Subject: Palletizing arms for our plate-levelling lines

We build levelling lines for steel plate, about 100 a year. Each line needs two floor-standing palletizing arms with vacuum grippers, one to feed plates in and one to stack them. That makes 200 arms a year.

Each arm must carry 180 kg, gripper included, 3.15 m from its swing axis. The usual plate is 1,000 mm square and 12 mm thick, weighs 94 kg and is oily. It only ever travels level. If one suction cup leaks, or the line is stopped in mid-move, arm and plate must stay up.

The arm should swing half a turn each way, at 100°/s or more, and turn the plate half a turn either way to suit the pallet. Pallet decks lie 150 mm above the floor, with their centres 2.2 m from the swing axis.

Room is tight. On the floor you have 1,300 x 750 mm, and no working pose may rise above 3,200 mm, because a crane runs there. Arm and gripper together may weigh 1,500 kg, which is what our truck can set down.

The halls have oil mist and mill scale in the air. No cable or hose may hang where a plate corner can catch it. The arm works inside our fence. We bring 400 V three-phase to a cabinet that stands apart, and air at 6 bar. Some customers fit their own grippers, so the tool face must follow ISO 9409-1-200-6-M12.

You are machine builders, and we know two of your limits: 200 a year won't carry permanent moulds or press tools, and a few fitters assemble everything with one hoist.

---

I start with what the arm has to hold. At 3.15 m the 180 kg alone tilt the swivel by 180 × 9.81 × 3.15 = 5.6 kN m, before the arm's own weight. At 113°/s, or 1.97 rad/s, the plate moves at 6.2 m/s. That means 12.2 m/s² inward and, if the swing takes 0.7 s to reach speed, 8.9 m/s² sideways. Together they make 15 m/s², or 1.4 kN on a 94 kg plate that is held only by suction on oil. I allow 1.86 kN.

**Keeping the weight off the arm**

A gantry would need columns on both sides of the stacks, and the floor space rules that out. So it is an arm on a swivel. The plate only travels level, so I don't need a driven wrist tilt. With the flange 260 mm ahead of the wrist pivot, such an axis would hold 180 × 9.81 × 0.26 = 460 N m at rest and put another motor and reducer at the far end. Two leveling rods and a triangle at the elbow do the same without a drive. Four driven axes remain: swivel, lower arm, forearm and flange.

The forearm's drive could sit at the elbow. Its reducer and motor weigh 66 + 27 = 93 kg, which would add 93 × 9.81 × 1.28 = 1.2 kN m to the lower arm's axis. I put it at the shoulder instead, facing the lower arm's drive, and let a 500 mm crank and a rod work the forearm's tail.

The lower arm is 1,280 mm long, the forearm 1,350, and the shoulder stands 300 mm ahead of the swing axis. With the lower arm 80° forward and the forearm 10° down, the reach is 300 + 1,280 sin 80° + 1,350 cos 10° + 260 = 3,150 mm. There the two axes differ by 70°, which I make the limit. The worst 8,100 N m at that limit pulls the rod with 8,100 / (0.5 × sin 20°) = 47 kN. At 80° it would be 93 kN.

The crank reaches under the lower arm, so the rod lies in the arm's middle plane. Beside the arm, 150 mm off centre, that force would twist the elbow with 7 kN m.

**Torque at four axes**

I estimate that weight puts up to 5,800 N m on axis 2, and its reducer is rated at 4,400. A larger reducer would make the shoulder heavier, so a spring balancer hangs from the elbow to a lug above the left cheek. With the arm at 90° it pulls with 13 kN on a lever of 269 mm and gives back 3.5 kN m. Two nested coil springs fit a can of 203 mm diameter.

The moments, still to be tested on the first arm:

- Axis 2: 2,650 N m at rest, 10,600 in a lift during a full swing, of 11,000 at peak.
- Axis 3: 3,100 and 8,100 N m, on an equal reducer.
- Axis 1: 3,000 kg m² brought to 1.97 rad/s in 0.7 s take 8,400 N m, of 9,900. Its main bearings are tilted by up to 29,200 N m, of 34,300 allowed.
- Axis 4: the plate has 94 × 2 / 12 = 15.7 kg m². Reaching 280°/s in 0.4 s takes 190 N m plus the frame's share, of 400 rated.

Axes 1 to 3 each have the same 7 kW servo. Its 45 N m brake holds 45 × 171 = 7,700 N m at axes 2 and 3, well above the moments at rest. Nine M16 bolts at 100 kN on a radius of 108 mm join each shoulder reducer to its link. By friction they hold 0.15 × 9 × 100 × 0.108 = 14.6 kN m, against a peak of 11.

**Castings at 200 a year**

Most of the large pieces are hollow, with bosses, lugs and bearing seats in awkward places. Welding them from plate means many pieces and a long job for few people. Sand patterns suit the number, and permanent moulds are ruled out. Base, swivel body, lower arm, crank and drive rod are ductile iron. Forearm, triangle, wrist housing and shoulder covers are aluminium A356, because the first three ride beyond the lower arm. Casting asks for 1.2° of draft, 4 mm of stock on machined faces, and openings through which cores are held and cleared. In the forearm the side slots do that.

Elbow, triangle and wrist each turn on a pair of 55 x 100 mm taper roller bearings, set back to back and preloaded with shims. The leveling rods and the balancer share one design of pivot with a sealed roller bearing, used six times. Shafts, pins, glands and spacers are turned.

**Holding an oily plate**

Eight 200 mm cups pull with 8 × 1.6 = 12.8 kN. A hard lift takes 2.05 kN of that, and the rest holds 0.6 × 10.75 = 6.45 kN sideways, 3.5 times what I allow. Corner cups and mid-side cups form two circuits, each with its own check valve and vacuum switch. If one cup leaks, the other four still hold 2.6 kN, 1.4 times the need. With only four cups in two circuits, the two left would hold 0.7 kN and lose the plate. Each cup slides 20 mm on a sprung stem. The frame is bolted from 30 mm slotted profile, which needs no tooling.

**Half a turn, and the cables through it**

A fixed lug and a fixed stop can't give a full half turn both ways, because their widths use up angle. A hanging dog swings over by 32° each way and meets a damper about a degree past half a turn. Polyurethane dampers also end the ranges of axes 2 and 3.

Ten lines run under the base and up a fixed tube through the hollow swivel reducer. There 0.85 m of loose cable take 180°, which is 212° per metre, and the cable is rated for 360. Four lines go on inside lower arm and forearm to the wrist. Wrist motor and reducer are hollow too, so air and signals cross axis 4 through a rotary union on its centre line.

**Putting it together**

The swivel body, with its reducer, is lowered over the cable tube onto the base. The left shoulder reducer is screwed to its cheek. Crank and lower arm are joined on the bench, brought in from the front between the cheeks and bolted to it. Then come the right reducer, the shoulder motors, forearm, drive rod, wrist, leveling rods with the triangle, balancer, box and gripper. Each shoulder cover carries only its motor, so it comes off without loosening the reducer. Two jack screws take up the balancer's springs before its pins are drawn.

**Check against the request**

- 180 kg at 3.15 m: met at rest, with 2,650 N m of 4,400 on axis 2. The 10,600 N m in a lift during a full swing leave out 2 kg of the tool flange, which add 2 × (9.8 + 11.9) × 1.28 = 56 N m. That leaves only 3% of the peak torque, which 12 kg more at the elbow would use up. So the sum must be redone with the links' masses as added up below, and the lift slowed if it passes 11,000. Then it is to be tested.
- Level plate: met, by the rods, which are as long between pins as their links, 1,280 and 1,350 mm.
- Leaking cup: met by the cups' ratings, 1.4 times. Their grip on oily plate with scale is to be tested.
- Stop in mid-move: met for the arm. The drives hold until the brakes shut, and these hold 7,700 N m against 3,100 at rest. The gripper keeps its 24 V, but whether the 6 bar stays on too must be asked of the buyer. Without air only the check valves keep the vacuum, and for how long is to be tested. If that is too short to get the plate down safely, the air supply needs a tank.
- Swing: met, ±180° at 113°/s. Plate turn: met, ±360°.
- Pallet deck at 150 mm, 2.2 m out: met, with the lower arm about 45° forward and the forearm about 57° down. The plate's underside is then at 785 + 905 - 1,132 - 288 - 119 = 151 mm.
- Height: met. The highest point is 785 + 1,280 + 1,350 sin 20° + 325 = 2,852 mm.
- Floor: met, 1,155 x 640 mm over the sockets, with 145 mm left for their plugs.
- Mass: to be weighed on the first arm. The design mass is 1,228 kg, but adding up the links gives about 1,360 of the 1,500 allowed, before the stronger crank and lugs.
- Cables: met along lower arm and forearm, where they run inside. To be tested where they lie open: loops at shoulder, elbow and wrist, and short leads at the motors. They need guards wherever a corner reaches them. Met at the gripper. Slung below the frame, its hoses and sensor lead would come to about 30 mm above the held plate, where a corner can catch them. So the hoses come up past the centre plate's edge and cross above the frame, in bends of 30 mm or more and up to 0.85 m long, and the lead plugs into the ejector's side. Under the centre plate the lowest lines end 12 + 22.5 + 11 + 5 = 50.5 mm below the tool face, while manifold and ejector, which they join, reach down to 57.
- Oil mist and scale: to be tested. The driven axes and the links' pivots are sealed, but the balancer's rod and the cups' stems slide in plain bushes without wipers, which must be added to both.
- Tool face: met, with six M12 on a 200 mm bolt circle, a 125 mm pilot and a 12 mm dowel on a flange 250 mm across. In a flange 20 mm thick, screw heads and the end of the air tube would fill the middle of the pilot's recess to 1 mm below the face, and a customer's gripper would need a ring-shaped spigot. So the middle is 10 + 11 + 9 = 30 mm thick: a free recess, a pocket that sinks heads and tube below its floor, and the metal under the heads. The rim stays at 20 mm, which saves weight. The gripper hangs 10 mm lower for it.
- 400 V and 6 bar: met. All four motors are for 400 V, and air inlet, union and fittings are rated at 10 bar.
- Few fitters, one hoist: not shown yet. The units come in one at a time, but the swivel body with its reducer has to be weighed against what our hoist lifts, and the balancer's springs need a press.

Some weak spots stay open. With the arm drawn right in, the gripper can reach the lower arm, and only the controller prevents it, so it must get a safety-rated limit there. A crash at full speed and load yields the damper lugs locally, and one into the fold limit overloads the crank, so the castings are inspected afterwards. For the crank that isn't enough, because it holds up forearm and plate: it must be strengthened until it bears that crash, and the lugs thickened until they no longer yield. Their walls have to be worked out, and they add mass at the shoulder. The balancer's wire works over a range of 255 MPa between upright and full reach, or 310 with the arm at 90°, of the 300 to 350 it should bear for two million cycles, and that needs a life test. As 310 is above the lower figure, regular work has to stay within the 80° of full reach, or the springs must be changed.

The model that follows still has the old crank and lugs, and neither wipers nor cable guards. I won't release it for manufacture until that is changed.

design.py (build123d, millimetres) builds the pieces and their assembly, and ends with product, the parts list, where each made piece names the folder of its shop programs. Its other words: bodies: what moves as one, the first standing still; joins: how the copies of a body hold; joints: a tree, each at 0 in the pose drawn; stops: copies that meet at the end of a range; loops: pins that close a linkage; couples: gears, screws, belts and cables; followers: pushed along until they touch; springs: their two ends; cables: drawn only; order: each copy with the way it comes from, and how far; show: about six seconds of the product at work; stands: false if it is held, hung or bolted down; mounted: what a wall, door or bench holds; pushed: stays until it is moved on; carries: the load of its use; yearly: how many are made in a year; spec: the ratings, loads, sizes and flows of such a product; drives: what moves each axis; tools: tool points with their payload. Part 1 of 5:

FILE: design.py
"""Four-axis palletizing arm, 180 kg at 3.15 m, with a vacuum frame that carries a steel plate."""

import math
from collections import namedtuple
from functools import cache

from build123d import *


UP, DOWN, LEFT, RIGHT, AHEAD, BACK = (0, 0, 1), (0, 0, -1), (0, 1, 0), (0, -1, 0), (1, 0, 0), (-1, 0, 0)
STANDING = (Align.CENTER, Align.CENTER, Align.MIN)
HANGING = (Align.CENTER, Align.CENTER, Align.MAX)
PITCH = {3: 0.5, 4: 0.7, 5: 0.8, 6: 1, 8: 1.25, 10: 1.5, 12: 1.75, 16: 2}
CLEARANCE = {3: 3.4, 4: 4.5, 5: 5.5, 6: 6.6, 8: 9, 10: 11, 12: 13.5, 16: 17.5, 20: 22}
SCREW_HEAD = {3: (5.5, 2.5), 4: (7, 3), 5: (8.5, 4), 6: (10, 5), 8: (13, 6), 10: (16, 8), 12: (18, 10), 16: (24, 14)}  # ISO 4762: head, key
G18, G14, G38, PLUG_THREAD, DRAIN_THREAD = (9.73, 0.907), (13.16, 1.337), (16.66, 1.337), (12, 1.5), (8, 1)  # ISO 228 pipe threads and DIN 908 plugs: diameter, pitch
DRAFT = math.tan(math.radians(1.2))
STOCK = 4  # left on castings where they are machined
LEAD_IN = 0.5
SLIP = 0.04  # play of a pilot, off the shaft
SEAT_PLAY = 0.02  # the reducers' seats are finished to the middle of H7
SHIM = 0.5  # behind each taper roller bearing's cup: chosen on the bench from 0.1 to 1 to set the pair's preload
TIGHT, CUP_FIT, ALLOY_FIT = 0.02, 0.04, 0.06  # m6 shafts, P7 hubs of iron and steel, R7 hubs of aluminium
TOOLING_D = 6.6  # holes that hold a casting on the machine
ZERO_PIN, WRIST_ZERO_PIN = 8, 6  # with an axis at zero such a pin slips through two reamed holes, and its encoder is set

Drilling = namedtuple("Drilling", "at along d depth thread pitch", defaults=(0, 0))  # thread: the tapped depth
Turning = namedtuple("Turning", "outside inside", defaults=((),))  # corners as (diameter, z), z rising


def polar(r, angle, centre=(0, 0)):
    return centre[0] + r * math.cos(math.radians(angle)), centre[1] + r * math.sin(math.radians(angle))


def ring_of(pcd, count, start=0, centre=(0, 0)):
    return [polar(pcd / 2, start + 360 * k / count, centre) for k in range(count)]


def plus(a, b):
    return a[0] + b[0], a[1] + b[1]


def swung(point, turn, centre=(0, 0)):
    """A point (x, z) of a link, once the link has turned forward about centre."""
    return polar(math.hypot(*point), math.degrees(math.atan2(point[1], point[0])) - turn, centre)


def on_side(point, y):
    """A point (x, z) of the side view, at y."""
    return point[0], y, point[1]


def tapped(at, along, d, thread, pitch=None):
    pitch = pitch or PITCH[d]
    return Drilling(at, along, d, thread + math.ceil(3 * pitch), thread, pitch)


def steps(z, *lands):
    """Corners of a stepped round from z on; each land is (diameter, where it ends)."""
    corners = []
    for d, end in lands:
        corners += [(d, z), (d, end)]
        z = end
    return corners


# ---- Axes, as (x, z) ----
SHOULDER = (300, 785)
LOWER_ARM, FOREARM, CRANK = 1280, 1350, 500
WRIST_REACH, WRIST_DROP = 260, 288
REAR_PIN, FRONT_PIN = (-425, 170), (335, 275)  # short sides of the two leveling parallelograms
ELBOW = plus(SHOULDER, (0, LOWER_ARM))
WRIST = plus(ELBOW, (FOREARM, 0))
FLANGE = plus(WRIST, (WRIST_REACH, -WRIST_DROP))
TOOL_TURN = 48
RANGE_1, RANGE_2, RANGE_3, RANGE_4 = (-180, 180), (-45, 90), (-20, 120), (-360, 360)
FOLD, OVERRUN = 70, 0.5  # the most by which axes 2 and 3 differ; from the end of a range to its damper
BALANCER_LENGTH, BALANCER_LEAN = 1015, 2.5
BALANCER_FOOT = polar(BALANCER_LENGTH, BALANCER_LEAN - 90, ELBOW)

# ---- Cycloidal reducers: z runs from the output face toward the motor ----
Reducer = namedtuple("Reducer", "length case_d case_z flange_d flange_z pcd screws screw carrier_d race_d bore crank_r journal pinion_d gear_w bolt_r bolt_angles bolt through dowel")
SWIVEL_RV = Reducer(170, 420, (8, 170), 520, (125, 160), 485, 24, 12, 360, 398, 150, 135, 46, 130, 17, 145, (-26, -13, 0, 13, 26), 16, False, (12, 24))
ARM_RV = Reducer(112, 314, (8, 108), 370, (70, 100), 346, 16, 12, 270, 298, 60, 78, 44, 36, 16, 108, (-15, 0, 15), 16, True, (12, 24))
WRIST_RV = Reducer(64, 150, (6, 66), 184, (39, 61), 168, 8, 8, 116, 134, 28, 38, 18, 34, 8, 42, (-13, 13), 10, False, (6, 16))
DOWEL_ANGLE, DOWEL_OUT, DOWEL_SPARE = 22.5, 7, 4  # where a dowel clocks a carrier or a case, how far it stands out, and the spare depth of its hole
DIAMOND_D, DIAMOND_LAND, DIAMOND_FLANK = 11.9, 3, 30  # the large reducers' dowels have a diamond head, which leaves the centring to the pilot
SHANK_OVER = 0.01  # their shanks are ground to the middle of m6
SWIVEL_RATIO, CENTRE_TEETH, PINION_TEETH, CENTRE_MODULE = 37.34, 132, 31, 2.5
ARM_RATIO, WRIST_RATIO = 171, 81
PILOT = 5  # depth of the recess that centres a carrier
GEAR_GAP = 2  # from a carrier to its spur gears
CENTRE_HUB, CENTRE_GEAR_Z, CENTRE_BEARING_Z, CENTRE_BEARING_W = (106, 120), (203, 228), (145, 236), 16
O_RING_CORD, O_RING_GROOVE = 2.5, (3.4, 2)  # width and depth
TUBE_RING, SUMP_RING, DRAIN_RING, FEED_RING, CARRIER_RINGS = 132, 15, 55, 15, (180, 244)  # what the O-rings on the carriers' faces go round
BOLT_WASHER = (27, 17, 3)  # hardened, under the bolts that pass through a carrier
SUMP, SUMP_D, SUMP_Z, SUMP_MOUTH = (141, 0), 12, 119, 282  # axis 1 drains from under a crankshaft, through the base, to a plug in front

# ---- AC servos: z runs from the flange face toward the cap ----
Servo = namedtuple("Servo", "side length flange_t spigot pcd screw shaft shaft_l key bearing stator_d rotor_d socket_y socket_z plug_d gear_hub gear_screw bore stub")
BIG_SERVO = Servo(180, 275, 18, 114.3, 200, 12, 35, 30, (10, 8, 22), (40, 80, 18), 146, 90, (-20, 20), 70, 32, 56, 8, 0, 10)
SMALL_SERVO = Servo(110, 195, 12, 95, 130, 8, 38, 28, (8, 7, 18), (40, 68, 15), 92, 58, (10, -30), 120, 23, 59, 5, 24, 30)  # its shaft is hollow
SOCKET_H, PLUG_L, SIGNAL_PLUG_D = 18, 45, 17

# ---- Pivot of the leveling rods and the balancer, six alike: z runs out from the face that carries the pin ----
ROD_BEARING, DRIVE_BEARING = (40, 68, 38), (50, 80, 40)  # NNF 5008 and NNF 5010: bore, outside, width
EYE_BORE, EYE_THROAT, PIN_COLLAR = ROD_BEARING[1] - CUP_FIT, 62, (60, 8)
EYE_R, EYE_Z = 48, (3, 58)
EYE_MID = sum(EYE_Z) / 2
EYE_SHOULDER, BEARING_END = EYE_MID - ROD_BEARING[2] / 2, EYE_MID + ROD_BEARING[2] / 2
EYE_NECK, EYE_SPIGOT = 75, 15
PIN_SEAT, PIN_THREAD, PIN_WASHER_T = 21, 32, 12
EYE_CAP_T, EYE_SCREWS = 11, ring_of(81, 4, 45)
TUBE_D, TUBE_BORE = 50, 40
LOWER_ROD_Y, WRIST_Y, BALANCER_Y = -308, 111, 268  # faces that carry the pins
TRIANGLE_Y = -WRIST_Y - 2 * EYE_MID

# ---- The drive rod lies in a clevis at each end, on a pin in double shear; a third such bearing joins crank and lower arm ----
CLEVIS_HALF, CLEVIS_BORE, CLEVIS_FLANGE, CLEVIS_LAP = 54, 58, 8, 18
CLEVIS_EYE, CLEVIS_SLOT, CLEVIS_SWEEP = (72, 28), (69, 17), FOLD + 5  # room for the rod's eye and for its blade: radius, half width
DRIVE_BORE, DRIVE_THROAT = DRIVE_BEARING[1] - CUP_FIT, 72
KEEPER, KEEPER_SCREWS = (110, 5), ring_of(96, 4, 45)
TIE_Y, TIE_BOSS_R, TIE_SEAT, TIE_HEAD = -109, 62, 60, (70, 4)  # the lower arm's face at that bearing, and the pin's seat in the crank

# ---- Elbow, triangle and wrist hubs ----
Taper = namedtuple("Taper", "bore outside width cone cup cone_r cup_r roller rollers angle lean apex reach")  # a taper roller bearing's data sheet
HUB_BEARING = Taper(55, 100, 22.75, 21, 18, 2, 1.5, 10.6, 20, 14.931, 13.149, -154.252, 170.338)  # 30211
HUB_SEAL, HUB_BORE = (70, 90, 10), HUB_BEARING.outside - ALLOY_FIT
HUB_THROAT, HUB_SEAT = 90, 33.5  # each pair stands back to back: the cups bear on the ends of the throat, this far under the hub's faces
HUB_R, GLAND_T, GLAND_SCREWS = 67, 8, ring_of(116, 6, 30)
ELBOW_HUB, WRIST_HUB, FORK_Y = 80, 66, 160  # half widths
TRIANGLE_MID = TRIANGLE_Y - WRIST_HUB
CONE_SET_BACK = HUB_SEAT - SHIM - HUB_BEARING.width  # from a hub's face to its cone
SHAFT_FLANGE, SHAFT_SCREWS = (126, 12), ring_of(100, 6)
LOCK_NUT = (55, 75, 11)  # KM11, M55 x 2
NUT_CAP_H = 18
SEAL_LIP = (80, 3)  # bore and thickness of a gland's rim, which lies behind its seal
GREASE_Y, GREASE_ANGLES = 25, (-45, -95)  # grease goes in on one side of a spacer's collar, and out through a relief valve on the other

# ---- Base. Outlines are circles (x, y, radius) taken anticlockwise; a negative radius is a hollow corner ----
BASE_REAR, BASE_H, BASE_WALL, BASE_SEAT = -350, 100, 15, 135
BASE_OUTLINE = [(-380, -290, 30), (185, -200, 120), (280, -115, 120), (280, 115, 120), (185, 200, 120), (-380, 290, 30)]
BASE_CONE, BASE_PLATE_R, BASE_PLATE_Z = (300, 212), 185, 103
BULKHEAD_T, TUNNEL = 26, (112, 80)
BULKHEAD_LUG, BULKHEAD_LUG_H, GUSSET, GUSSET_Y = (200, 250), 28, 50, 306
ANCHORS = [(x, s * y) for x, y in ((-275, 268), (-195, 268), (195, 268), (325, 150)) for s in (1, -1)]
ANCHOR_POCKET, ANCHOR_SEAT, ANCHOR_BOSS = 50, 45, 37
STOP_LUG_Y, STOP_LUG_HALF = (256, 317), 49
CABLE_TUBE_D, CABLE_TUBE_BORE, CABLE_TUBE_FOOT = 100, 88, (140, 8)
DECK_SEAL = (CABLE_TUBE_D, 120, 12)
EARTH_STUD = (BASE_REAR, 170, 150)

# ---- Rear box ----
SHEET, BEND_R, BOX_LIP = 3, 3, 32
BOX_HALF, BOX_Z, BOX_REAR = 317, (5, 192), (-700, -740)
BOX_SCREWS = [(s * 260, z) for z in (115, 150) for s in (1, -1)]
BOX_SLANT = math.degrees(math.atan2(BOX_Z[1] - BOX_Z[0], BOX_REAR[1] - BOX_REAR[0]))
BOX_HEEL = (BOX_REAR[0], BOX_Z[0])
BOX_SIDE = [BOX_HEEL, (BASE_REAR, BOX_Z[0]), (BASE_REAR, BOX_Z[1]), (BOX_REAR[1], BOX_Z[1])]
LID_L, PANEL_H, RIM_FOOT = BASE_REAR - BOX_REAR[1], 190, 3.1
GASKET, GASKET_INSET = (3, 2), 7  # free and squeezed; from the cover's edge
POWER_SOCKET, SIGNAL_SOCKET = ((-130, 95), 130), ((40, 95), 83)  # Han 24 B and Han 10 B: centre and screw spacing
SOCKET_ROWS, SOCKET_CUT = 32, (18, 35)
AIR_INLET, AIR_INLET_D = (-245, 60), 20
BUTTONS, BUTTON_D = [(145 + 36 * k, 135) for k in range(4)], 16
KEY_SWITCH, KEY_SWITCH_D = (199, 75), 22
BATTERY, BATTERY_AT, BATTERY_SCREWS = (66, 38, 38), (-560, 130), [(-39, 0), (39, 0)]
BOARD_T, STANDOFF_H, BOARD_MARGIN = 1.6, 10, 5
MEASURE_BOARD, MEASURE_AT = (140, 90), (-560, -60)
MEASURE_PLUGS = {"J1": (-36, -34), "J6": (44, -34), "J7": (50, -4), **{f"J{k + 2}": (x, 34) for k, x in enumerate((-47, -20, 20, 47))}}
BRAKE_BOARD, BRAKE_AT = (100, 90), (-540, -215)
BRAKE_PLUGS = {"J1": (-22, -35), "J2": (22, -35), "J3": (-22, 36), "J4": (0, -35)}

# ---- Swivel body ----
DRUM_Z, DECK_Z = BASE_SEAT + SWIVEL_RV.flange_z[1], 405
DRUM = [(0, DRUM_Z - STOCK), (258, DRUM_Z - STOCK), (290, 310), (293, 390), (0, 390)]
CASE_SEAT_H, GEAR_ROOF = 32, 381
GEAR_ROOM = [(0, DRUM_Z - 40), *[(SWIVEL_RV.case_d / 2 - STOCK, DRUM_Z + h) for h in (-40, CASE_SEAT_H)], (277, DRUM_Z + CASE_SEAT_H), (277, GEAR_ROOF), (105, GEAR_ROOF), (91, 367), (0, 367)]
CENTRE_SEAT = BASE_SEAT + CENTRE_BEARING_Z[1] + CENTRE_BEARING_W
DECK = [(-270, -170, 40), (-170, -262, 40), (150, -262, 40), (400, -200, 30), (400, 200, 30), (150, 262, 40), (-170, 262, 40), (-270, 170, 40)]
DECK_EDGE = [(-340, 384, 10), (460, 384, 10), (460, 403, 10), (-340, 403, 10)]
SIDE_PAD, SIDE_PAD_Y = [(-152, 399, 12), (158, 399, 12), (158, 420, 12), (-152, 420, 12)], (250, 370)
PAD_RIBS, PAD_RIB_EDGE = (-98, 98), [(0, 310), (286, 310), (366, 392), (0, 392)]  # under the left pad
LIFTING_HOLES = [(x, y) for x in (-117, -37, 43, 123) for y in (-340, 340)]
CHEEK_Y, CHEEK_R, CHEEK_WALL, CHEEK_RING = (185, 258), 260, 14, 198
LEFT_CHEEK = [(25, 402, 18), (410, 412, 25), (*SHOULDER, CHEEK_R), (-4, 482, -60)]
RIGHT_CHEEK = [(-46, 402, 18), (410, 412, 25), (*SHOULDER, CHEEK_R), (-70, 970, 60), (*plus(SHOULDER, REAR_PIN), 52), (-125, 745, -110), (-75, 482, -60)]
FRONT_RIB, REAR_RIB = [(425, 440, 12), (456, 530, 24), (526, 690, 10)], [(60, 425, 30), (56, 690, 22)]  # they thicken the rims at the stops of axis 2
FRONT_WALL = [(417, 402, 13), (450, 500, 13)]
FOOT_RIB = [(-4, 420, 38), (-9, 600, 7)]  # thickens the right cheek's rear rim down to the deck
RIM_LAND, RIM_COVE = [(455, 505, 14), (474, 553, 14)], 30  # its front rim is blended into the beam of the front dampers
BALANCER_LUG, BALANCER_LUG_Y = [(245, 1024, 12), (300, 984, 12), (366, 972, 12), (425, 996, 12), (*BALANCER_FOOT, 40)], (200, 250)
CHEEK_STUB, CHEEK_STUB_Y = [(276, 1043, 13), (276, 1092, 10)], (-195, -225)
REAR_BOSS_R, REAR_BOSS_Y = 38, 20 - CHEEK_Y[1]  # the boss that carries the lower leveling rod, and its inner face
CABLE_WINDOW = (SHOULDER[0], 525, 104, 46)  # x, z, length, height
ARM_HUB_Y = 160  # output faces of both shoulder reducers
MOTOR_1 = polar(CENTRE_MODULE * (CENTRE_TEETH + PINION_TEETH) / 2, 133)
MOTOR_BOSS_Z = 368  # ends of the bosses for its screws, under the deck
DECK_PLUGS = [(-190, -110), (-90, -130)]
DECK_SPOTS = [(MOTOR_1, 238), ((0, 0), 132), *[(p, 26) for p in DECK_PLUGS]]
SPINDLE_ROOM = 170  # kept free above the deck's seal seat
DECK_WALL, DECK_WALL_T = (167, 470), 16  # x and z of the cable frame on the deck
DOG_PIVOT, DOG_LENGTH, DOG_R, DOG_T, DOG_SWING = (0, 350), 165, (24, 18), 32, 32
DOG_Y, DOG_PIN = (-274, -308, -335), (20, 80)  # the floor of its slot, and both faces of the ear that shuts it
DOG_SCREW = (DOG_PIVOT[0], -322, DOG_PIVOT[1] - DOG_PIN[0] / 2 - 20)  # a set screw in the ear holds the pin
DOG_BOSS = [(-90, DRUM_Z + 16, 15), (90, DRUM_Z + 16, 15), (105, 385, 15), (-105, 385, 15)]
DOG_EAR = [(*DOG_PIVOT, 30), (50, 392, 10), (-50, 392, 10)]
DOG_POCKET = [(*DOG_PIVOT, DOG_R[0] + 1), *[(*polar(DOG_LENGTH, a - 90, DOG_PIVOT), DOG_R[1] - 1) for a in (-DOG_SWING, DOG_SWING)]]
ZERO_1, ZERO_23 = (0, 301), [(polar(230, 45), 1), (polar(230, 207), -1)]  # holes for the zero pin: about axis 1, and about the shoulder on each side
SWIVEL_TOOLING = [polar(206, angle, SHOULDER) for angle in (15, 110, 150, 220, 270, 325)]

# ---- Shoulder cover: z runs out from the reducer's flange ----
COVER_Y = ARM_HUB_Y + ARM_RV.flange_z[1]
COVER_FLANGE, COVER_STEP, COVER_H, COVER_PILOT = 22, 48, 75, 9
COVER = [(53, 63), (83, 63), (86, 36), (142, 36), (145, -2 * STOCK), (215, -2 * STOCK), (214, 15), (205, 25), (160, 25), (157, 44), (150, 51), (121, 51), (117, COVER_H + 3), (53, COVER_H + 3)]
COVER_LANDS, COVER_PLUGS = ((COVER_FLANGE, 161), (COVER_STEP, 122)), ring_of(268, 2, 90)
COVER_FLAT = BIG_SERVO.side / 2  # its motor boss is flat above and below, to let the leveling rod pass
COVER_SCREWS, COVER_HEAD_ROOM = ring_of(ARM_RV.pcd, 8), 20  # its own screws, and the holes that clear the heads of the reducer's

# ---- Lower arm, about the shoulder. Rows: station, rear, front, right, left ----
LOWER_ROWS = [(-90, -45, 150, -100, 155), (0, -50, 195, -108, 155), (100, -50, 218, -112, 155), (220, -48, 225, -112, 155), (440, -42, 216, -112, 155),
              (620, -38, 204, -128, 155), (820, -42, 178, -146, 155), (1020, -55, 136, -155, 155), (1160, -72, 102, -155, 155), (LOWER_ARM, -86, 86, -155, 155)]
LOWER_PARTING, LOWER_CORNER, LOWER_WALL = 110, 30, 8
LOWER_HUB_R, HUB_HOLE_R, EAR_R = 172, 75, 91
CROTCH, CROTCH_WALL, FORK_GAP, EAR_GAP = 975, 16, 122, 93
LOWER_PORTS = (45, 88)  # x of the harness at the foot and at the crotch
FOOT_BRIDGE = (60, 15)  # width, thickness
FOOT_GUSSET, FOOT_GUSSET_T = [(70, 114), (160, 24), (160, 160), (70, 160)], 25  # as (x, y); ties the front wall's free edge to the hub
FRONT_PAD, REAR_PAD, PAD_T = (227, 155), (-52, 208), 22  # flat pads that the dampers of axis 2 strike
PAD_COVE = [(-46, 150, 2), (-48, 185, 2), (-71, 177, -20), (-76, 148, 2)]  # blends the rear pad into the hub
BULKHEAD, BULKHEAD_WINDOW = 14, (70, 110)  # it joins both pads to the side walls, and lets harness and core through
FOLD_RIB, FOLD_RIB_AT = (140, 14), (-45, 343)  # inside, where the crank's damper strikes
LOWER_TOOLING = [(90, 260), (60, 860)]

# ---- Forearm, about the elbow. Rows: station, bottom, top, right, left ----
FOREARM_ROWS = [(-CRANK, -42, 58, -58, 58), (-400, -22, 120, -62, 62), (-290, -17, 205, -74, 74), (-200, -17, 274, -76, 76), (-140, -18, 292, -76, 76), (-70, -24, 291, -76, 76),
                (0, -26, 287, -76, 76), (100, 10, 280, -76, 76), (200, 38, 270, -76, 76), (350, 58, 252, -75, 75), (600, 37, 211, -70, 70), (800, 9, 172, -63, 63),
                (1000, -20, 128, -60, 60), (1200, -47, 86, -60, 60), (FOREARM, -61, 58, -60, 60)]
FOREARM_PARTING, FOREARM_CORNER, FOREARM_WALL, FOREARM_HOLLOW = 45, 12, 10, (-395, 1272)
TAIL_R, ELBOW_BOSS_R = 66, 76
SLOTS = [((78, 182), 225, -4), ((525, 133), 240, -8)]  # centre, length, tilt
SLOT_W = 52
FOREARM_PORTS, EXIT_RISE = [(135, 14), (1215, 63)], 20  # the pads where the harness enters and leaves; it leaves through a scoop, forward over the wrist hub
ENTRY_DOUBLER = [(60, 5, 4), (260, 52, 4), (135, 36, 12)]  # thickens the floor round the entry
SCOOP_R = 20  # at the scoop's root
FOREARM_TOOLING = [(-90, 110), (1000, 70)]

# ---- Crank, drive rod and triangle ----
CRANK_OUTLINE, CRANK_Y = [(0, 0, 150), (-214, -13, -25), (-228, -44, 8), (-170, -114, 66)], (-118, -161)
CRANK_ROWS = [(-CRANK, -60, 60, -52, 52), (-430, -88, 38, -56, 52), (-360, -113, 13, -108, 44), (-280, -141, -15, -152, 2), (-200, -167, -43, -160, -42), (-112, -172, -74, -160, -56)]
CRANK_CORNER, CRANK_WALL, CRANK_HOLLOW, CRANK_EYE_R = 14, 11, (-415, -124), 62
CRANK_COVE = 35  # blends the box into the plate
CRANK_SLOPE, CRANK_HALF = 19.5, 60  # its box falls from the pin toward the hub
CRANK_PAD, CRANK_PAD_Y = 250, -175  # from the pin to where the dampers of axis 3 strike
CRANK_WINDOWS = (((-92, -123), 40), ((-335, -60), 44))  # for the core, in the root (y, z) and in the right wall (x, z)
CRANK_TOOLING = [(-165, -125), (-400, -70)]
DRIVE_ROD_R, DRIVE_ROD_T, DRIVE_EYE_R = 65, 24, 56
TRIANGLE_OUTLINE = [(0, 0, 78), (*FRONT_PIN, 48), (-270, 1728, -1500), (*REAR_PIN, 50)]
TRIANGLE_FACE = [(-520, -300), (-150, -300), (100, -222), (440, -222)]  # the cranked outer face, as (x, y)
TRIANGLE_T, TRIANGLE_WEB, TRIANGLE_RIM = 46, 20, 36
TRIANGLE_TOOLING = [(-290, 140), (190, 205)]

# ---- Wrist housing, about the wrist pivot ----
WRIST_CHEEK_Y, LUG_BOSS_Y = (78, 106), -65
WRIST_LEFT = [(0, 0, 68), (195, -165, 22), (275, -162, 24)]
WRIST_RIGHT = [(0, 0, 68), (195, -165, 22), (322, -163, 24), (*FRONT_PIN, 50), (112, 45, -35)]
WRIST_SHELF, WRIST_WEB = [(100, -71, 9), (158, -71, 9)], [(158, -71, 8), (170, -160, 10)]
WRIST_PORT = (120, -80)  # the cable frame under the shelf
BARREL_R, BARREL_Z = 104, (-235, -150)
ZERO_EAR, ZERO_EAR_R, ZERO_EAR_Z, ZERO_4 = WRIST_REACH + 120, 24, (-172, -140), 109  # it guides the zero pin of axis 4, at this radius
TOOL_FLANGE_T, ADAPTER_T = 30, 16
ADAPTER_SEAT = TOOL_FLANGE_T - WRIST_DROP + WRIST_RV.flange_z[1] + ADAPTER_T
WRIST_TOOLING = [(135, -105), (260, 80)]

# ---- Balancer: z runs from its upper pin, away from the lower one ----
CAN_D, CAN_BORE, CAN_Z, CAN_THREAD = 203, 193, (-760, -EYE_NECK - 10), (195, 2, 26)
PISTON_ROD_D, PISTON_Z, PISTON_SCREWS = 80, (-116, -98), ring_of(60, 6)
SPRING_SEAT, ROD_BUSH, GUIDE_RING = CAN_Z[0] + 22, (85, 40), (CAN_BORE - 6, 10)
SPRING_STEP, SPRING_PILOT_H = 4, 10  # the outer spring's seats lie a step above the inner one's; each spring has a pilot at both ends
SPRING_L = PISTON_Z[0] - SPRING_STEP - SPRING_SEAT
# Sized for fatigue: with the curvature factor both wires bear 425 MPa upright, 680 at full reach and 735 at the end of the 249 mm stroke.
# That is a range of 255 MPa in work and 310 at most, of the 300 to 350 that peened and preset wire bears for 2 million cycles.
OUTER_SPRING, INNER_SPRING = (187, 18, 15, 955), (139, 13, 20, 970)  # outside, wire, active coils, free length; ends ground, wound right and left hand
SPRING_GUIDE_D, SPRING_GUIDE_BORE, SPRING_GUIDE_L = 149, 142, 330  # a sleeve between the springs keeps them straight and apart

# ---- End stops: polyurethane dampers, squeezed along their axes against cast lugs ----
Damper = namedtuple("Damper", "size seat y angle")
ARM_DAMPER, FRONT_DAMPER, CRANK_DAMPER, SWIVEL_DAMPER = (80, 70, 12), (80, 40, 12), (63, 63, 12), (50, 25, 10)  # diameter, length, stud
STUD_L = 18


def damper(size, face, toward, turn, y, centre=SHOULDER):
    """The damper that a link meets when it has turned so far; face: the place (x, z) on the link, toward: the way that it is pushed there."""
    return Damper(size, swung(polar(-size[1], toward, face), turn, centre), y, toward - turn)


def on_crank(along, over):
    return swung((along, over), CRANK_SLOPE, (-CRANK, 0))


# At full speed axis 2 brings 1.7 kJ and axis 3 0.85 kJ. One damper takes that in 40% of its length, within 8 degrees, at 120 and 70 kN.
REAR_DAMPER = damper(ARM_DAMPER, REAR_PAD, 0, RANGE_2[0] - OVERRUN, 115)
# Its corbel deepens toward the cheek, and stands on both the rim and the reducer's ring. Each section: y, the angle about the shoulder at which it ends, its flare.
REAR_CORBEL, CORBEL_R = [(74, 181, 0), (160, 195, 0), (176, 201, 4), (CHEEK_Y[0], 208, 14)], (195, 250)
CORBEL_CORE = [(*polar(r, angle, SHOULDER), half) for r, angle, half in ((222, 180, 13), (220, 213, 15))]
CORBEL_POST, CORBEL_POST_Y = [(105, 408, 22), (85, 790, 18)], (84, 108)  # props the corbel's end on the deck; the first motor's cables pass between it and the cheek
# Forward, three short ones of 7.5 kN/mm take it in 12.3 mm, at 92 kN each. The arm stands at 95.1 degrees; the leveling rod has room to 96, which is 2.4 kJ.
FRONT_DAMPERS = [damper(FRONT_DAMPER, FRONT_PAD, 180, RANGE_2[1] + OVERRUN, y) for y in (-68, 21, 110)]
CRANK_DAMPERS = [damper(CRANK_DAMPER, on_crank(CRANK_PAD, s * (CRANK_HALF + 1)), -90 * s - CRANK_SLOPE, end + s * OVERRUN, -152) for s, end in zip((-1, 1), RANGE_3)]
# These keep the parallelogram from lying flat: one on the crank meets the lower arm, two in the lower arm's crotch meet the forearm's tail.
FOLD_DAMPER = Damper(CRANK_DAMPER, on_crank(128, CRANK_HALF), -58, 90 - CRANK_SLOPE)
TAIL_DAMPERS = [damper(CRANK_DAMPER, (-245, FOREARM_ROWS[2][1]), 90, -FOLD - OVERRUN, y, (0, LOWER_ARM)) for y in (-48, 48)]
# Axis 1: a damper swings the dog over and stops it a degree past half a turn. In a crash at speed the dog bends, which spares the castings, and is changed.
DOG_TAPER = math.degrees(math.asin((DOG_R[0] - DOG_R[1]) / DOG_LENGTH))
DOG_STOP = damper(SWIVEL_DAMPER, (DOG_R[0], -135), 180, DOG_SWING + DOG_TAPER, 287, plus(DOG_PIVOT, (5, 0)))
DOG_DAMPERS = [DOG_STOP, DOG_STOP._replace(seat=(-DOG_STOP.seat[0], DOG_STOP.seat[1]), angle=180 - DOG_STOP.angle)]

# ---- Vacuum tool, about the flange face ----
TOOL_PILOT, TOOL_SCREWS, TOOL_DOWEL, DOWEL_D = (125, 10), ring_of(200, 6), polar(100, 30), 12  # ISO 9409-1-200-6-M12
TOOL_RIM, TOOL_POCKET = (250, 20), (106, 21)  # the pocket sinks screw heads and feed tube below the floor of the pilot's recess
FRAME, PROFILE, CROSS_AT = 850, 30, 135
PROFILE_SLOT, PROFILE_BORE = [(4.1, 15), (4.1, 12.8), (8.25, 12.8), (8.25, 10.3), (4, 6)], 6.8  # 30 x 30, slot 8
RAIL_AT, CROSS_RAIL = (FRAME - PROFILE) / 2, FRAME - 2 * PROFILE
SHORT_RAIL = RAIL_AT - CROSS_AT - PROFILE
CENTRE_PLATE, CENTRE_PLATE_T, CENTRE_SPIGOT = 2 * CROSS_AT + PROFILE, 12, (106, 4)
RAIL_Z = -CENTRE_PLATE_T - PROFILE / 2
PLATE_SCREWS = [(s * CROSS_AT, y) for s in (1, -1) for y in (-105, -35, 35, 105)]
CUP_AT = 378
CUPS = [(x * CUP_AT, s * CUP_AT, 90 * s) for s in (1, -1) for x in (-1, 0, 1)] + [(CUP_AT, 0, 0), (-CUP_AT, 0, 180)]  # x, y, the way to its rail
BRACKET_T, BRACKET_SCREWS = 21, [(RAIL_AT - CUP_AT, y) for y in (-20, 20)]
BRACKET = [(0, 0, 19), *[(*p, 12) for p in BRACKET_SCREWS]]
STEM_D, STEM_BUSH_D, STEM_STROKE, STEM_FOOT, STEM_TOP = 20, 26, 20, (-75, -62), 34
STEM_BUSH_L, STEM_BUSH_FLANGE = 17, (32, 3)  # the plate hangs on the flange
STEM_FLATS, BRACKET_SLOT = 18, (20.4, 18.2, 6)  # the stem's spanner flats run in a slot under the bush, which keeps it from turning
STEM_SPRING = (27, 2, 6, 65)
CUP_D, CUP_PLATE_D, CUP_H, CUP_HEX_H = 200, 140, 32, 6
CUP_RING = (21, 17, 1.5)  # DIN 7603 A: the cup's hexagon squeezes it against the stem, which seals the G3/8 thread
WORK_PLATE = (1000, 12)
MANIFOLD, MANIFOLD_AT, MANIFOLD_PORTS, MANIFOLD_SCREWS = (40, 124, 45), (-14, 87), (-44, -24, 24, 44), [(-13, 0), (13, 0)]
GALLERIES = (11, -11)  # two circuits, one above the other: the corner cups, and those in the middle of the sides
CUP_PORTS = [(s, s * y, GALLERIES[k % 2]) for s in (1, -1) for k, y in enumerate(MANIFOLD_PORTS)]  # side, y, z
PORT_Z = -CENTRE_PLATE_T - MANIFOLD[2] / 2
EJECTOR, EJECTOR_Y = (150, 30, 45), -133
EJECTOR_SCREWS = [(x, EJECTOR_Y) for x in (-62, 62)]
SENSOR, SENSOR_AT = (40, 20, 22), (85, -45)
SENSOR_SCREWS = [plus(SENSOR_AT, (x, 0)) for x in (-14, 14)]

# ---- Air and signals cross axis 4 on its centre line: a tube turns with the flange and carries a rotary union above the motor ----
FEED_THREAD, FEED_BORE, FEED_HOLE = (20, 1.5), 15, 64
UNION_D, UNION_NOSE, UNION_SEAT, UNION_Z, UNION_PORTS, UNION_ARM = 50, (8, 22), 19, (24, 80), (38, 62), (35, 29)  # from the motor's cap; the arm's reach and height
MOTOR_4_Z = WRIST_DROP + BARREL_Z[1]
FEED_Z = (11, MOTOR_4_Z + SMALL_SERVO.length + UNION_SEAT)
# The oil room is shut round the tube: below by an O-ring in the tube's neck, above by a lip seal in the mouth of the motor's shaft. A second in the cap keeps dirt from the encoder.
FEED_SEAL = (22, 28, 4)
FEED_BOSS, FEED_SEAT_Z, FEED_NECK = (28, 16), 23, 18  # in the flange: diameter and face of the threaded boss, and the floor of the O-ring's seat
WRIST_DRAIN, WRIST_PLUGS = (22, 0), [(63, 0), (0, 63)]  # oil: out through the flange, in and vented through the adapter

# ---- Harness: split frames with slit rubber inserts are shut round the cables on each side of a loop. A lane is (row, column, diameter) ----
CableFrame = namedtuple("CableFrame", "size inserts window screws lanes")
POWER_LANES = [(0.5, 2, 14), (-0.5, 0, 14), (-0.5, -2, 14), (0.5, -1, 10)]
SIGNAL_LANES = [(-0.5, 2, 7), (-0.5, 1, 7), (-0.5, -1, 7), (0.5, 1, 7)]
AIR_LANE, TOOL_LANE = (0.5, 0, 10), (0.5, -2, 6)
INSERT, FRAME_T, TUNNEL_Z = 21, 17, 48
HUB_WRAP, LOOP_CENTRE, UNION_WAY = 76, (70, -122), [(WRIST_PORT[0], -45), (185, 15)]  # about the wrist pivot
FRAME_GASKET = (1.5, 1)  # free and squeezed, under the frame in the box
BASE_FRAME = CableFrame((58, 147), (2 * INSERT, 5 * INSERT), (36, 112), [(x, y) for x in (-16, 16) for y in (-65, 65)], [*POWER_LANES, *SIGNAL_LANES, AIR_LANE, TOOL_LANE])  # the cut-out of a Han 24 B
ARM_FRAME = CableFrame((40, 116), (INSERT, 4 * INSERT), (26, 80), [(0, -50), (0, 50)], [(0, column + 0.5, d) for _, column, d in (POWER_LANES[3], SIGNAL_LANES[3], AIR_LANE, TOOL_LANE)])


# ---- Shapes that many pieces share ----
def side(y):
    """The plane of the side view at y."""
    return Plane.XZ.offset(-y)


def level(z):
    return Plane.XY.offset(z)


def place(origin, z=UP, x=None):
    x = x or (LEFT if abs(Vector(z).normalized().X) > 0.9 else AHEAD)
    return Plane(origin, x_dir=x, z_dir=z).location


def on(plane, *point):
    return tuple(plane.from_local_coords(point))


def tangents(circles, inset=0):
    """For each circle of an outline: where its arc starts, its middle and where it ends."""
    normals = [math.degrees(math.atan2(b[1] - a[1], b[0] - a[0]) - math.acos((a[2] - b[2]) / math.dist(a[:2], b[:2]))) for a, b in zip(circles, [*circles[1:], circles[0]])]
    arcs = []
    for k, (x, y, r) in enumerate(circles):
        sweep = (normals[k] - normals[k - 1]) % 360 - 360 * (r < 0)
        arcs.append([polar(r - inset, normals[k - 1] + share * sweep, (x, y)) for share in (0, 0.5, 1)])
    return arcs


def outline(circles, inset=0):
    arcs, edges = tangents(circles, inset), []
    for before, arc in zip([arcs[-1], *arcs], arcs):
        edges.append(Edge.make_line(before[2], arc[0]))
        if arc[0] != arc[2]:
            edges.append(Edge.make_three_point_arc(*arc))
    return Face(Wire(edges))


def drafted(circles, start, end, edge=0, plane=side, inset=0):
    """A cast slab that narrows from start to end, with its far edge rounded."""
    with BuildPart() as slab:
        loft([plane(start) * outline(circles, inset), plane(end) * outline(circles, inset + DRAFT * abs(end - start))], ruled=True)
        if edge:
            fillet(slab.faces().sort_by(Axis(plane(start).origin, plane(end).origin - plane(start).origin))[-1].edges(), edge)
    return slab.part


def boss(centre, r, start, end, edge=0, plane=side):
    """A round cast boss that narrows from start to end."""
    foot, top = (plane(v).from_local_coords(centre) for v in (start, end))
    with BuildPart(Plane(foot, x_dir=(-1, 0, 0), z_dir=top - foot)) as cone:
        Cone(r, r - DRAFT * abs(end - start), abs(end - start), align=STANDING)
        if edge:
            fillet(cone.faces().sort_by(Axis(foot, top - foot))[-1].edges(), edge)
    return cone.part


def bore(centre, d, start, end, plane=side):
    foot, top = (plane(v).from_local_coords(centre) for v in (start, end))
    return Solid.make_cylinder(d / 2, abs(end - start), Plane(foot, x_dir=AHEAD, z_dir=top - foot))


def seat(centre, d, mouth, floor, plane=side):
    """A bored seat with its lead-in."""
    foot, top = (plane(v).from_local_coords(centre) for v in (mouth, floor))
    with BuildPart(Plane(foot, x_dir=AHEAD, z_dir=top - foot)) as room:
        Cylinder(d / 2, abs(floor - mouth), align=STANDING)
        Cone(d / 2 + LEAD_IN, d / 2, LEAD_IN, align=STANDING)
    return room.part


def revolved(corners, rounded=0):
    """A solid of revolution from corners (radius, z)."""
    with BuildPart() as solid:
        with BuildSketch(Plane.XZ) as half:
            Polygon(*corners, align=None)
            if rounded:
                fillet(half.vertices().filter_by(lambda v: v.X > 0), rounded)
        revolve(axis=Axis.Z)
    return solid.part


def chamfered(piece):
    """The half section of a turned piece as (radius, z), with a lead-in on every outer corner."""
    ends = piece.outside[0][1], piece.outside[-1][1]
    corners = [(d / 2, z) for d, z in [*piece.outside, *reversed(piece.inside or steps(ends[0], (0, ends[1])))]]
    section = []
    for a, b, c in zip([corners[-1], *corners], corners, [*corners[1:], corners[0]]):
        turn = (b[0] - a[0]) * (c[1] - b[1]) - (b[1] - a[1]) * (c[0] - b[0])
        if b[0] > 0 and turn > 0.9 * math.dist(a, b) * math.dist(b, c) and min(math.dist(a, b), math.dist(b, c)) > 2.5 * LEAD_IN:
            section += [tuple(v + (w - v) * LEAD_IN / math.dist(b, end) for v, w in zip(b, end)) for end in (a, c)]
        else:
            section.append(b)
    return section


def half_section(piece):
    with BuildSketch(Plane.XZ) as half:
        Polygon(*chamfered(piece), align=None)
    return half.sketch


def core_size(hole):
    return round(hole.d - hole.pitch + 0.001, 1)


def drills(holes):
    """What drill and tap take out; threads are plain, at their major diameter."""
    cutters = []
    for hole in holes:
        r = core_size(hole) / 2
        thread = [(hole.d / 2, 0), (hole.d / 2, hole.thread), (r, hole.thread)] if hole.thread else [(r, 0)]
        cutters.append(place(hole.at, hole.along) * revolved([(0, 0), *thread, (r, hole.depth), (0, hole.depth + 0.6 * r)]))
    return cutters


def case_screws(rv, centre=(0, 0)):
    return ring_of(rv.pcd, rv.screws, 180 / rv.screws, centre)


def carrier_bolts(rv):
    return [polar(rv.bolt_r, pillar + a) for pillar in (60, 180, 300) for a in rv.bolt_angles]


def motor_screws(servo, centre=(0, 0)):
    return ring_of(servo.pcd, 4, 45, centre)


def pin_thread(centre, face, inward, length=PIN_THREAD):
    return tapped(on_side(centre, face + inward * PIN_SEAT), (0, inward, 0), 16, length)


def pin_seat(centre, face, inward, d=2 * EYE_R + 12):
    """The faced land and the bore that take a rod pin."""
    return [bore(centre, d, face, face - inward * 2 * STOCK), seat(centre, ROD_BEARING[0], face, face + inward * PIN_SEAT)]


def hub_seat(centre, middle, half, d, land=2 * HUB_R + 24):
    """A bore right through a hub, and both its faces."""
    return [cut for s in (1, -1) for cut in (bore(centre, land, middle + s * half, middle + s * (half + 2 * STOCK)), seat(centre, d, middle + s * half, middle))]


def bearing_seats(centre, middle, half):
    """A hub's throat and faces, and the seat of a cup in each face."""
    return hub_seat(centre, middle, half, HUB_THROAT) + [seat(centre, HUB_BORE, middle + s * half, middle + s * (half - HUB_SEAT)) for s in (1, -1)]


def face_threads(points, centre, y, inward, d, length):
    return [tapped(on_side(plus(centre, p), y), (0, inward, 0), d, length) for p in points]


def frame_threads(frame, at):
    return [tapped(on(Plane(at), *p, 0), tuple(-Plane(at).z_dir), 5, 12) for p in frame.screws]


def frame_window(frame, at, depth):
    with BuildPart() as window:
        with BuildSketch(Plane(at)):
            RectangleRounded(*frame.window, 8)
        extrude(amount=depth, both=True)
    return window.part


def dowel_place(r, s=-1):
    """On the left (s = 1) a reducer lies upside down."""
    return polar(r, -s * DOWEL_ANGLE)


def dowel_hole(rv, at, along):
    return Drilling(at, along, rv.dowel[0] - TIGHT, rv.dowel[1] - DOWEL_OUT + DOWEL_SPARE)


def ring_recess(spigot):
    return spigot + 2.5 + 2 * O_RING_CORD


def damper_place(stop):
    return place(on_side(stop.seat, stop.y), on_side(polar(1, stop.angle), 0), LEFT)


def damper_thread(stop):
    return tapped(on_side(stop.seat, stop.y), on_side(polar(-1, stop.angle), 0), stop.size[2], STUD_L + 3)


def under_damper(stop, depth, aside, r=6):
    """A corner of the lug that carries a damper."""
    return (*swung((-depth - r, aside * (stop.size[0] / 2 + 3 - r)), -stop.angle, stop.seat), r)


def lug(circles, start, end):
    with BuildPart() as block:
        extrude(side(start) * outline(circles), abs(end - start), dir=(0, end - start, 0))
    return block.part


def cove(root, land, y, r):
    """The blend round a root that rises to the left from a land at y, cut off at the land's outline."""
    with BuildPart() as blend:
        add([lug([(x, z, corner + 2 * r) for x, z, corner in root], y - r, y - 0.2), lug(root, y - r, y + r + 1)])
        fillet(blend.faces().filter_by(Plane.XZ).sort_by(Axis.Y)[1].inner_wires()[0].edges(), r)
        add(lug(land, y, y + r), mode=Mode.INTERSECT)
    return blend.part


def damper_lug(stop, depths, start, end):
    return lug([under_damper(stop, *corner) for corner in ((0, -1), (0, 1), (depths[0], 1), (depths[1], -1))], start, end)


def corbel_section(stop, angle, flare):
    """From a damper's seat round the shoulder to this angle."""
    inner, outer = ((*polar(r, angle, SHOULDER), 6) for r in CORBEL_R)
    return [under_damper(stop, -flare, -1 - flare / 25), under_damper(stop, -flare, 1 - flare / 50), under_damper(stop, 12, 1), outer, inner]


def clevis_room(way, wall=0):
    """What the drive rod sweeps at the crank's pin (way = 90) or at the forearm's (-90)."""
    pin, (r, half) = (-CRANK, 0), (size + wall for size in CLEVIS_SLOT)
    fan = [(*pin, r), *[(*polar(CRANK + 100, way + s * CLEVIS_SWEEP, pin), r) for s in (-1, 1)]]
    return [lug(fan, -half, half), bore(pin, 2 * (CLEVIS_EYE[0] + wall), -CLEVIS_EYE[1] - wall, CLEVIS_EYE[1] + wall)]


def grease_hole(centre, r, angle, y):
    """For a nipple or a relief valve, into the room between a hub's bearings."""
    return Drilling(on_side(polar(r, angle, centre), y), on_side(polar(-1, angle), 0), DRAIN_THREAD[0], r - HUB_THROAT / 2 + 2, 9, DRAIN_THREAD[1])


def tooling(points, *walls):
    """Holes across a casting; each wall is (from y, to y)."""
    return [Drilling(on_side(p, a), (0, math.copysign(1, b - a), 0), TOOLING_D, abs(b - a)) for p in points for a, b in walls]


def row_at(rows, station):
    """The sizes at a station, on a curve through the rows that never overshoots them."""
    rates = [[(v - u) / (b[0] - a[0]) for u, v in zip(a, b)] for a, b in zip(rows, rows[1:])]
    slopes = [rates[0], *([2 * p * q / (p + q) if p * q > 0 else 0 for p, q in zip(a, b)] for a, b in zip(rates, rates[1:])), rates[-1]]
    k = min(max(sum(row[0] <= station for row in rows) - 1, 0), len(rows) - 2)
    h = rows[k + 1][0] - rows[k][0]
    t = (station - rows[k][0]) / h
    return [(1 + 2 * t) * (1 - t) ** 2 * a + t * (1 - t) ** 2 * h * p + t * t * (3 - 2 * t) * b + t * t * (t - 1) * h * q for a, b, p, q in zip(rows[k], rows[k + 1], slopes[k], slopes[k + 1])]


def beam(rows, span, parting, corner, wall=0, upright=False, count=60):
    """A box beam lofted through rounded sections that lean in from the parting, or from their middles; with a wall, the room inside it."""
    sections = []
    for k in range(count + 1):
        station, low, high, right, left = row_at(rows, span[0] + (span[1] - span[0]) * k / count)
        r, ridge = max(corner - wall, 4), (right + left) / 2 if parting is None else parting
        across = (right + wall + r, ridge, left - wall - r)
        circles = [(y, edge + way * (wall + DRAFT * abs(y - ridge) + round_), round_) for edge, way in ((low, 1), (high, -1)) for y, round_ in zip(across[::way], (r, 0, r))]
        sections.append((Plane((0, 0, station), LEFT, DOWN) if upright else Plane.YZ.offset(station)) * outline(circles))
    with BuildPart() as body:
        loft(sections)
    return body.part


# ---- Base ----
TUNNEL_FRAME = place((BASE_REAR, 0, TUNNEL_Z), BACK, UP)
BASE_HOLES = [
    *[Drilling((*p, ANCHOR_SEAT), DOWN, CLEARANCE[20], ANCHOR_SEAT + 1) for p in ANCHORS],
    *[Drilling((*p, BASE_SEAT), DOWN, CLEARANCE[16], BASE_SEAT - BASE_PLATE_Z + 1) for p in carrier_bolts(SWIVEL_RV)],
    *[tapped((BASE_REAR, y, z), AHEAD, 8, 14) for y, z in BOX_SCREWS],
    *frame_threads(BASE_FRAME, TUNNEL_FRAME),
    *map(damper_thread, DOG_DAMPERS),
    Drilling((*SUMP, BASE_SEAT), DOWN, SUMP_D, BASE_SEAT - SUMP_Z + 2),
    Drilling((SUMP_MOUTH, 0, SUMP_Z), BACK, PLUG_THREAD[0], SUMP_MOUTH - SUMP[0], 14, PLUG_THREAD[1]),
    tapped(EARTH_STUD, AHEAD, 6, 14),
]

STOP_LUG = [(-STOP_LUG_HALF, 85, 0), (STOP_LUG_HALF, 85, 0), *[under_damper(stop, 0, aside, 0) for stop in DOG_DAMPERS[::-1] for aside in (-1, 1)]]
BASE_REAMED = [dowel_hole(SWIVEL_RV, (*dowel_place(SWIVEL_RV.bolt_r), BASE_SEAT), DOWN), Drilling((*ZERO_1, STOP_LUG[3][1]), DOWN, ZERO_PIN, 16)]
BASE_TOOLING = [Drilling((*p, BASE_H), DOWN, TOOLING_D, BASE_WALL + 4) for p in ((345, 50), (345, -50), (-290, 150), (-290, -150))]


@cache
def base_skin():
    (near, far), heel = STOP_LUG_Y, BASE_REAR + BULKHEAD_T
    slope = [(heel - 5, 88, 0), (heel + GUSSET + 12, 88, 0), (heel - 5, BASE_H + GUSSET + 5, 0)]
    with BuildPart() as skin:
        add(drafted(BASE_OUTLINE, -STOCK, BASE_H, 12, level))
        add(revolved([(0, 90), (BASE_CONE[0] + 10, 90), (BASE_CONE[1], BASE_SEAT + PILOT + STOCK), (0, BASE_SEAT + PILOT + STOCK)]))
        add(drafted([(BASE_REAR - 10, s * (BOX_HALF - 16), 15) for s in (1, -1)] + [(BASE_REAR + BULKHEAD_T - 12, s * (BOX_HALF - 16), 15) for s in (-1, 1)], 80, BOX_Z[1], 6, level))
        for s in (1, -1):
            add(drafted([(BASE_REAR + 11, s * y, 10) for y in BULKHEAD_LUG], BOX_Z[1] - 5, BOX_Z[1] + BULKHEAD_LUG_H, 6, level))
            add(drafted([(x, s * GUSSET_Y, 8) for x in (heel - 10, heel + GUSSET + 20)], 85, BOX_Z[1], plane=level) & lug(slope, -BOX_HALF, BOX_HALF))
        add(lug(STOP_LUG, near, far) & drafted([(-80, near + 10, 10), (80, near + 10, 10), (80, far - 10, 10), (-80, far - 10, 10)], 80, 250, plane=level))
        add(drafted([(x, y, 4) for x, y in ((200, -12), (SUMP_MOUTH - 3.5, -12), (SUMP_MOUTH - 3.5, 12), (200, 12))], 95, SUMP_Z + 14, 2, level))
        split(bisect_by=Plane.YZ.offset(BASE_REAR))
    return skin.part


@cache
def base_room():
    """The hollow underside with its anchor bosses, ribs and cable tunnel"""
    roof = BASE_H - BASE_WALL
    with BuildPart() as room:
        add(drafted([(max(x, BASE_REAR + r + 6), y, r) for x, y, r in BASE_OUTLINE], -10, roof, 6, level, BASE_WALL))
        add(revolved([(0, roof - 5), (BASE_CONE[0] - 25, roof - 5), (BASE_CONE[1], BASE_SEAT - 12), (BASE_PLATE_R + 8, BASE_SEAT - 12), (BASE_PLATE_R, BASE_PLATE_Z - STOCK), (0, BASE_PLATE_Z - STOCK)]))
        add([boss(p, ANCHOR_BOSS + 4, roof + 2, -12, plane=level) for p in ANCHORS[4:]], mode=Mode.SUBTRACT)
        add([drafted([(*p, ANCHOR_BOSS + 4) for p in pair], roof + 2, -12, plane=level) for pair in (ANCHORS[0:4:2], ANCHORS[1:4:2])], mode=Mode.SUBTRACT)
        with Locations((0, 0, 35)), PolarLocations(BASE_PLATE_R + 132, 6, 30):
            Box(260, 14, 100, align=STANDING, mode=Mode.SUBTRACT)
        with Locations((SUMP_MOUTH - 62, 0, BASE_PLATE_Z + 1)):
            Box(120, 28, 40, align=STANDING, mode=Mode.SUBTRACT)  # round the drain
        with BuildSketch(Plane.YZ.offset(BASE_REAR - 10)):
            with Locations((0, TUNNEL[1] / 2 - 12)):
                RectangleRounded(TUNNEL[0], TUNNEL[1] + 24, 15)
        extrude(amount=50)
        add(bore((0, 0), CABLE_TUBE_D, roof, BASE_SEAT + 40, level))
    return room.part


def make_base():
    top = BASE_SEAT + PILOT
    with BuildPart() as base:
        add(base_skin())
        add(base_room(), mode=Mode.SUBTRACT)
        split(bisect_by=Plane.XY)
        add([bore((0, 0), 2 * BASE_CONE[1] + 30, top, top + 10, level), bore((0, 0), 2 * BASE_PLATE_R - 30, BASE_PLATE_Z, 90, level)], mode=Mode.SUBTRACT)
        add(seat((0, 0), SWIVEL_RV.carrier_d + SEAT_PLAY, top, BASE_SEAT, level), mode=Mode.SUBTRACT)
        add(seat((0, 0), CABLE_TUBE_FOOT[0], BASE_SEAT, BASE_SEAT - CABLE_TUBE_FOOT[1], level), mode=Mode.SUBTRACT)
        add([bore(p, ANCHOR_POCKET, ANCHOR_SEAT, BASE_H + 5, level) for p in ANCHORS], mode=Mode.SUBTRACT)
        add(bore(SUMP, ring_recess(SUMP_RING), BASE_SEAT, BASE_SEAT - O_RING_GROOVE[1], level), mode=Mode.SUBTRACT)
        add(drills(BASE_HOLES + BASE_REAMED + BASE_TOOLING), mode=Mode.SUBTRACT)
    return base.part


# ---- Swivel body ----
CASE_SEAT_Y = ARM_HUB_Y + ARM_RV.flange_z[0]
DECK_FRAME = place(on_side(DECK_WALL, 0), BACK, UP)
SWIVEL_HOLES = [
    *[tapped((*p, DRUM_Z), UP, 12, 18) for p in case_screws(SWIVEL_RV)],
    *frame_threads(BASE_FRAME, DECK_FRAME),
    *[Drilling((*p, DECK_Z), DOWN, 12, 25, 20, PITCH[12]) for p in motor_screws(BIG_SERVO, MOTOR_1)],
    *[tapped((*p, DECK_Z), DOWN, PLUG_THREAD[0], 34, PLUG_THREAD[1]) for p in DECK_PLUGS],
    *[tapped((*p, 432), DOWN, 16, 50) for p in LIFTING_HOLES],
    *[hole for s in (1, -1) for hole in face_threads(case_screws(ARM_RV), SHOULDER, s * CASE_SEAT_Y, -s, 12, 28)],
    *map(damper_thread, [REAR_DAMPER, *FRONT_DAMPERS, *CRANK_DAMPERS]),
    tapped(DOG_SCREW, UP, 6, 23),
    pin_thread(plus(SHOULDER, REAR_PIN), LOWER_ROD_Y, 1),
    pin_thread(BALANCER_FOOT, BALANCER_Y, -1),
]
SWIVEL_REAMED = [
    Drilling(on_side(DOG_PIVOT, DOG_Y[2]), LEFT, DOG_PIN[0] + SEAT_PLAY, DOG_PIN[1] + 3),
    Drilling((*ZERO_1, 432), DOWN, ZERO_PIN, 58),
    *[Drilling(on_side(plus(SHOULDER, p), s * CHEEK_Y[1]), (0, -s, 0), ZERO_PIN, CHEEK_Y[1] - CHEEK_Y[0] + 3) for p, s in ZERO_23],
    *[dowel_hole(ARM_RV, on_side(plus(SHOULDER, dowel_place(ARM_RV.pcd / 2)), s * CASE_SEAT_Y), (0, -s, 0)) for s in (1, -1)],
]
SWIVEL_TOOLING_HOLES = tooling(SWIVEL_TOOLING, *[(s * CHEEK_Y[1], s * (CHEEK_Y[0] - 1)) for s in (1, -1)])


def cheek_pocket(circles, s, ribs):
    """The dish on a cheek's inner face, round the reducer's ring, the bosses and the ribs"""
    with BuildPart() as pocket:
        with BuildSketch(side(s * (CHEEK_Y[0] - 1))) as dish:
            add(outline(circles, CHEEK_WALL + 2))
            with Locations(SHOULDER):
                Circle(CHEEK_RING, mode=Mode.SUBTRACT)
            with Locations(*[plus(SHOULDER, p) for p, at in ZERO_23 if at == s]):
                Circle(18, mode=Mode.SUBTRACT)
            with Locations((SHOULDER[0], DECK_Z - 30)):
                Rectangle(900, 100, mode=Mode.SUBTRACT)
            for rib in ribs:
                add(outline(rib), mode=Mode.SUBTRACT)
        extrude(dish.sketch, CHEEK_Y[1] - CHEEK_Y[0] - CHEEK_WALL + 1, dir=(0, s, 0))
    return pocket.part


@cache
def swivel_skin():
    with BuildPart() as deck:
        extrude(level(360) * outline(DECK), 70, dir=UP)
        add(drafted(DECK_EDGE, 0, 320) + drafted(DECK_EDGE, 0, -320), mode=Mode.INTERSECT)
    dish = CHEEK_Y[1] - CHEEK_WALL + 1
    with BuildPart() as corbel:
        loft([side(y) * outline(corbel_section(REAR_DAMPER, *sizes)) for y, *sizes in (*REAR_CORBEL, (dish, *REAR_CORBEL[-1][1:]))], ruled=True)
        add(lug(CORBEL_CORE, CHEEK_Y[0] + 3, dish), mode=Mode.SUBTRACT)
        add(bore((0, 0), SPINDLE_ROOM, DECK_Z, 2 * SHOULDER[1], level), mode=Mode.SUBTRACT)
    with BuildPart() as skin:
        add([deck.part, revolved(DRUM, 6)])
        for s, cheek in ((1, LEFT_CHEEK), (-1, RIGHT_CHEEK)):
            add(drafted(cheek, s * CHEEK_Y[0], s * CHEEK_Y[1], 12))
            add(drafted(SIDE_PAD, s * SIDE_PAD_Y[0], s * SIDE_PAD_Y[1], 6))
            add(drafted(FRONT_WALL, 0, s * (CHEEK_Y[0] + 5)))
        add([drafted([(x, 322, 8), (x, 392, 8)], SIDE_PAD_Y[0] + 5, SIDE_PAD_Y[1]) & revolved(PAD_RIB_EDGE) for x in PAD_RIBS])
        add(drafted(DOG_BOSS, DOG_Y[0] + 7, DOG_Y[1], 5))
        add(lug(DOG_POCKET, *DOG_Y[:2]), mode=Mode.SUBTRACT)
        add(drafted(DOG_EAR, *DOG_Y[1:], 4))
        add([cheek_pocket(LEFT_CHEEK, 1, [FRONT_RIB, REAR_RIB]), cheek_pocket(RIGHT_CHEEK, -1, [FRONT_RIB, FOOT_RIB])], mode=Mode.SUBTRACT)
        add([corbel.part, lug(CORBEL_POST, *CORBEL_POST_Y)])
        add(damper_lug(FRONT_DAMPERS[0], (34, 12), -CHEEK_Y[0] - 5, CHEEK_Y[0] + 5))
        add(cove([under_damper(FRONT_DAMPERS[0], *corner) for corner in ((0.5, -1), (0.5, 1), (34, 1), (34, -1))], RIM_LAND, -CHEEK_Y[0], RIM_COVE))
        add([damper_lug(stop, depths, stop.y + 31, -end) for stop, depths, end in zip(CRANK_DAMPERS, ((82, 82), (28, 16)), (CHEEK_Y[0] + 5, dish))])
        with Locations((DECK_WALL[0], 0, DECK_Z)):
            Box(DECK_WALL_T, BASE_FRAME.size[1] + 13, DECK_WALL[1] + 32 - DECK_Z, align=(Align.MIN, Align.CENTER, Align.MIN))
        add(frame_window(BASE_FRAME, DECK_FRAME, DECK_WALL_T), mode=Mode.SUBTRACT)
        add([drafted(BALANCER_LUG, *BALANCER_LUG_Y, 4), drafted(CHEEK_STUB, *CHEEK_STUB_Y, 4)])
        add(boss(BALANCER_FOOT, 34, BALANCER_LUG_Y[0] + 20, BALANCER_Y + STOCK))
        add(boss(plus(SHOULDER, REAR_PIN), REAR_BOSS_R, REAR_BOSS_Y, LOWER_ROD_Y - STOCK))
    return skin.part
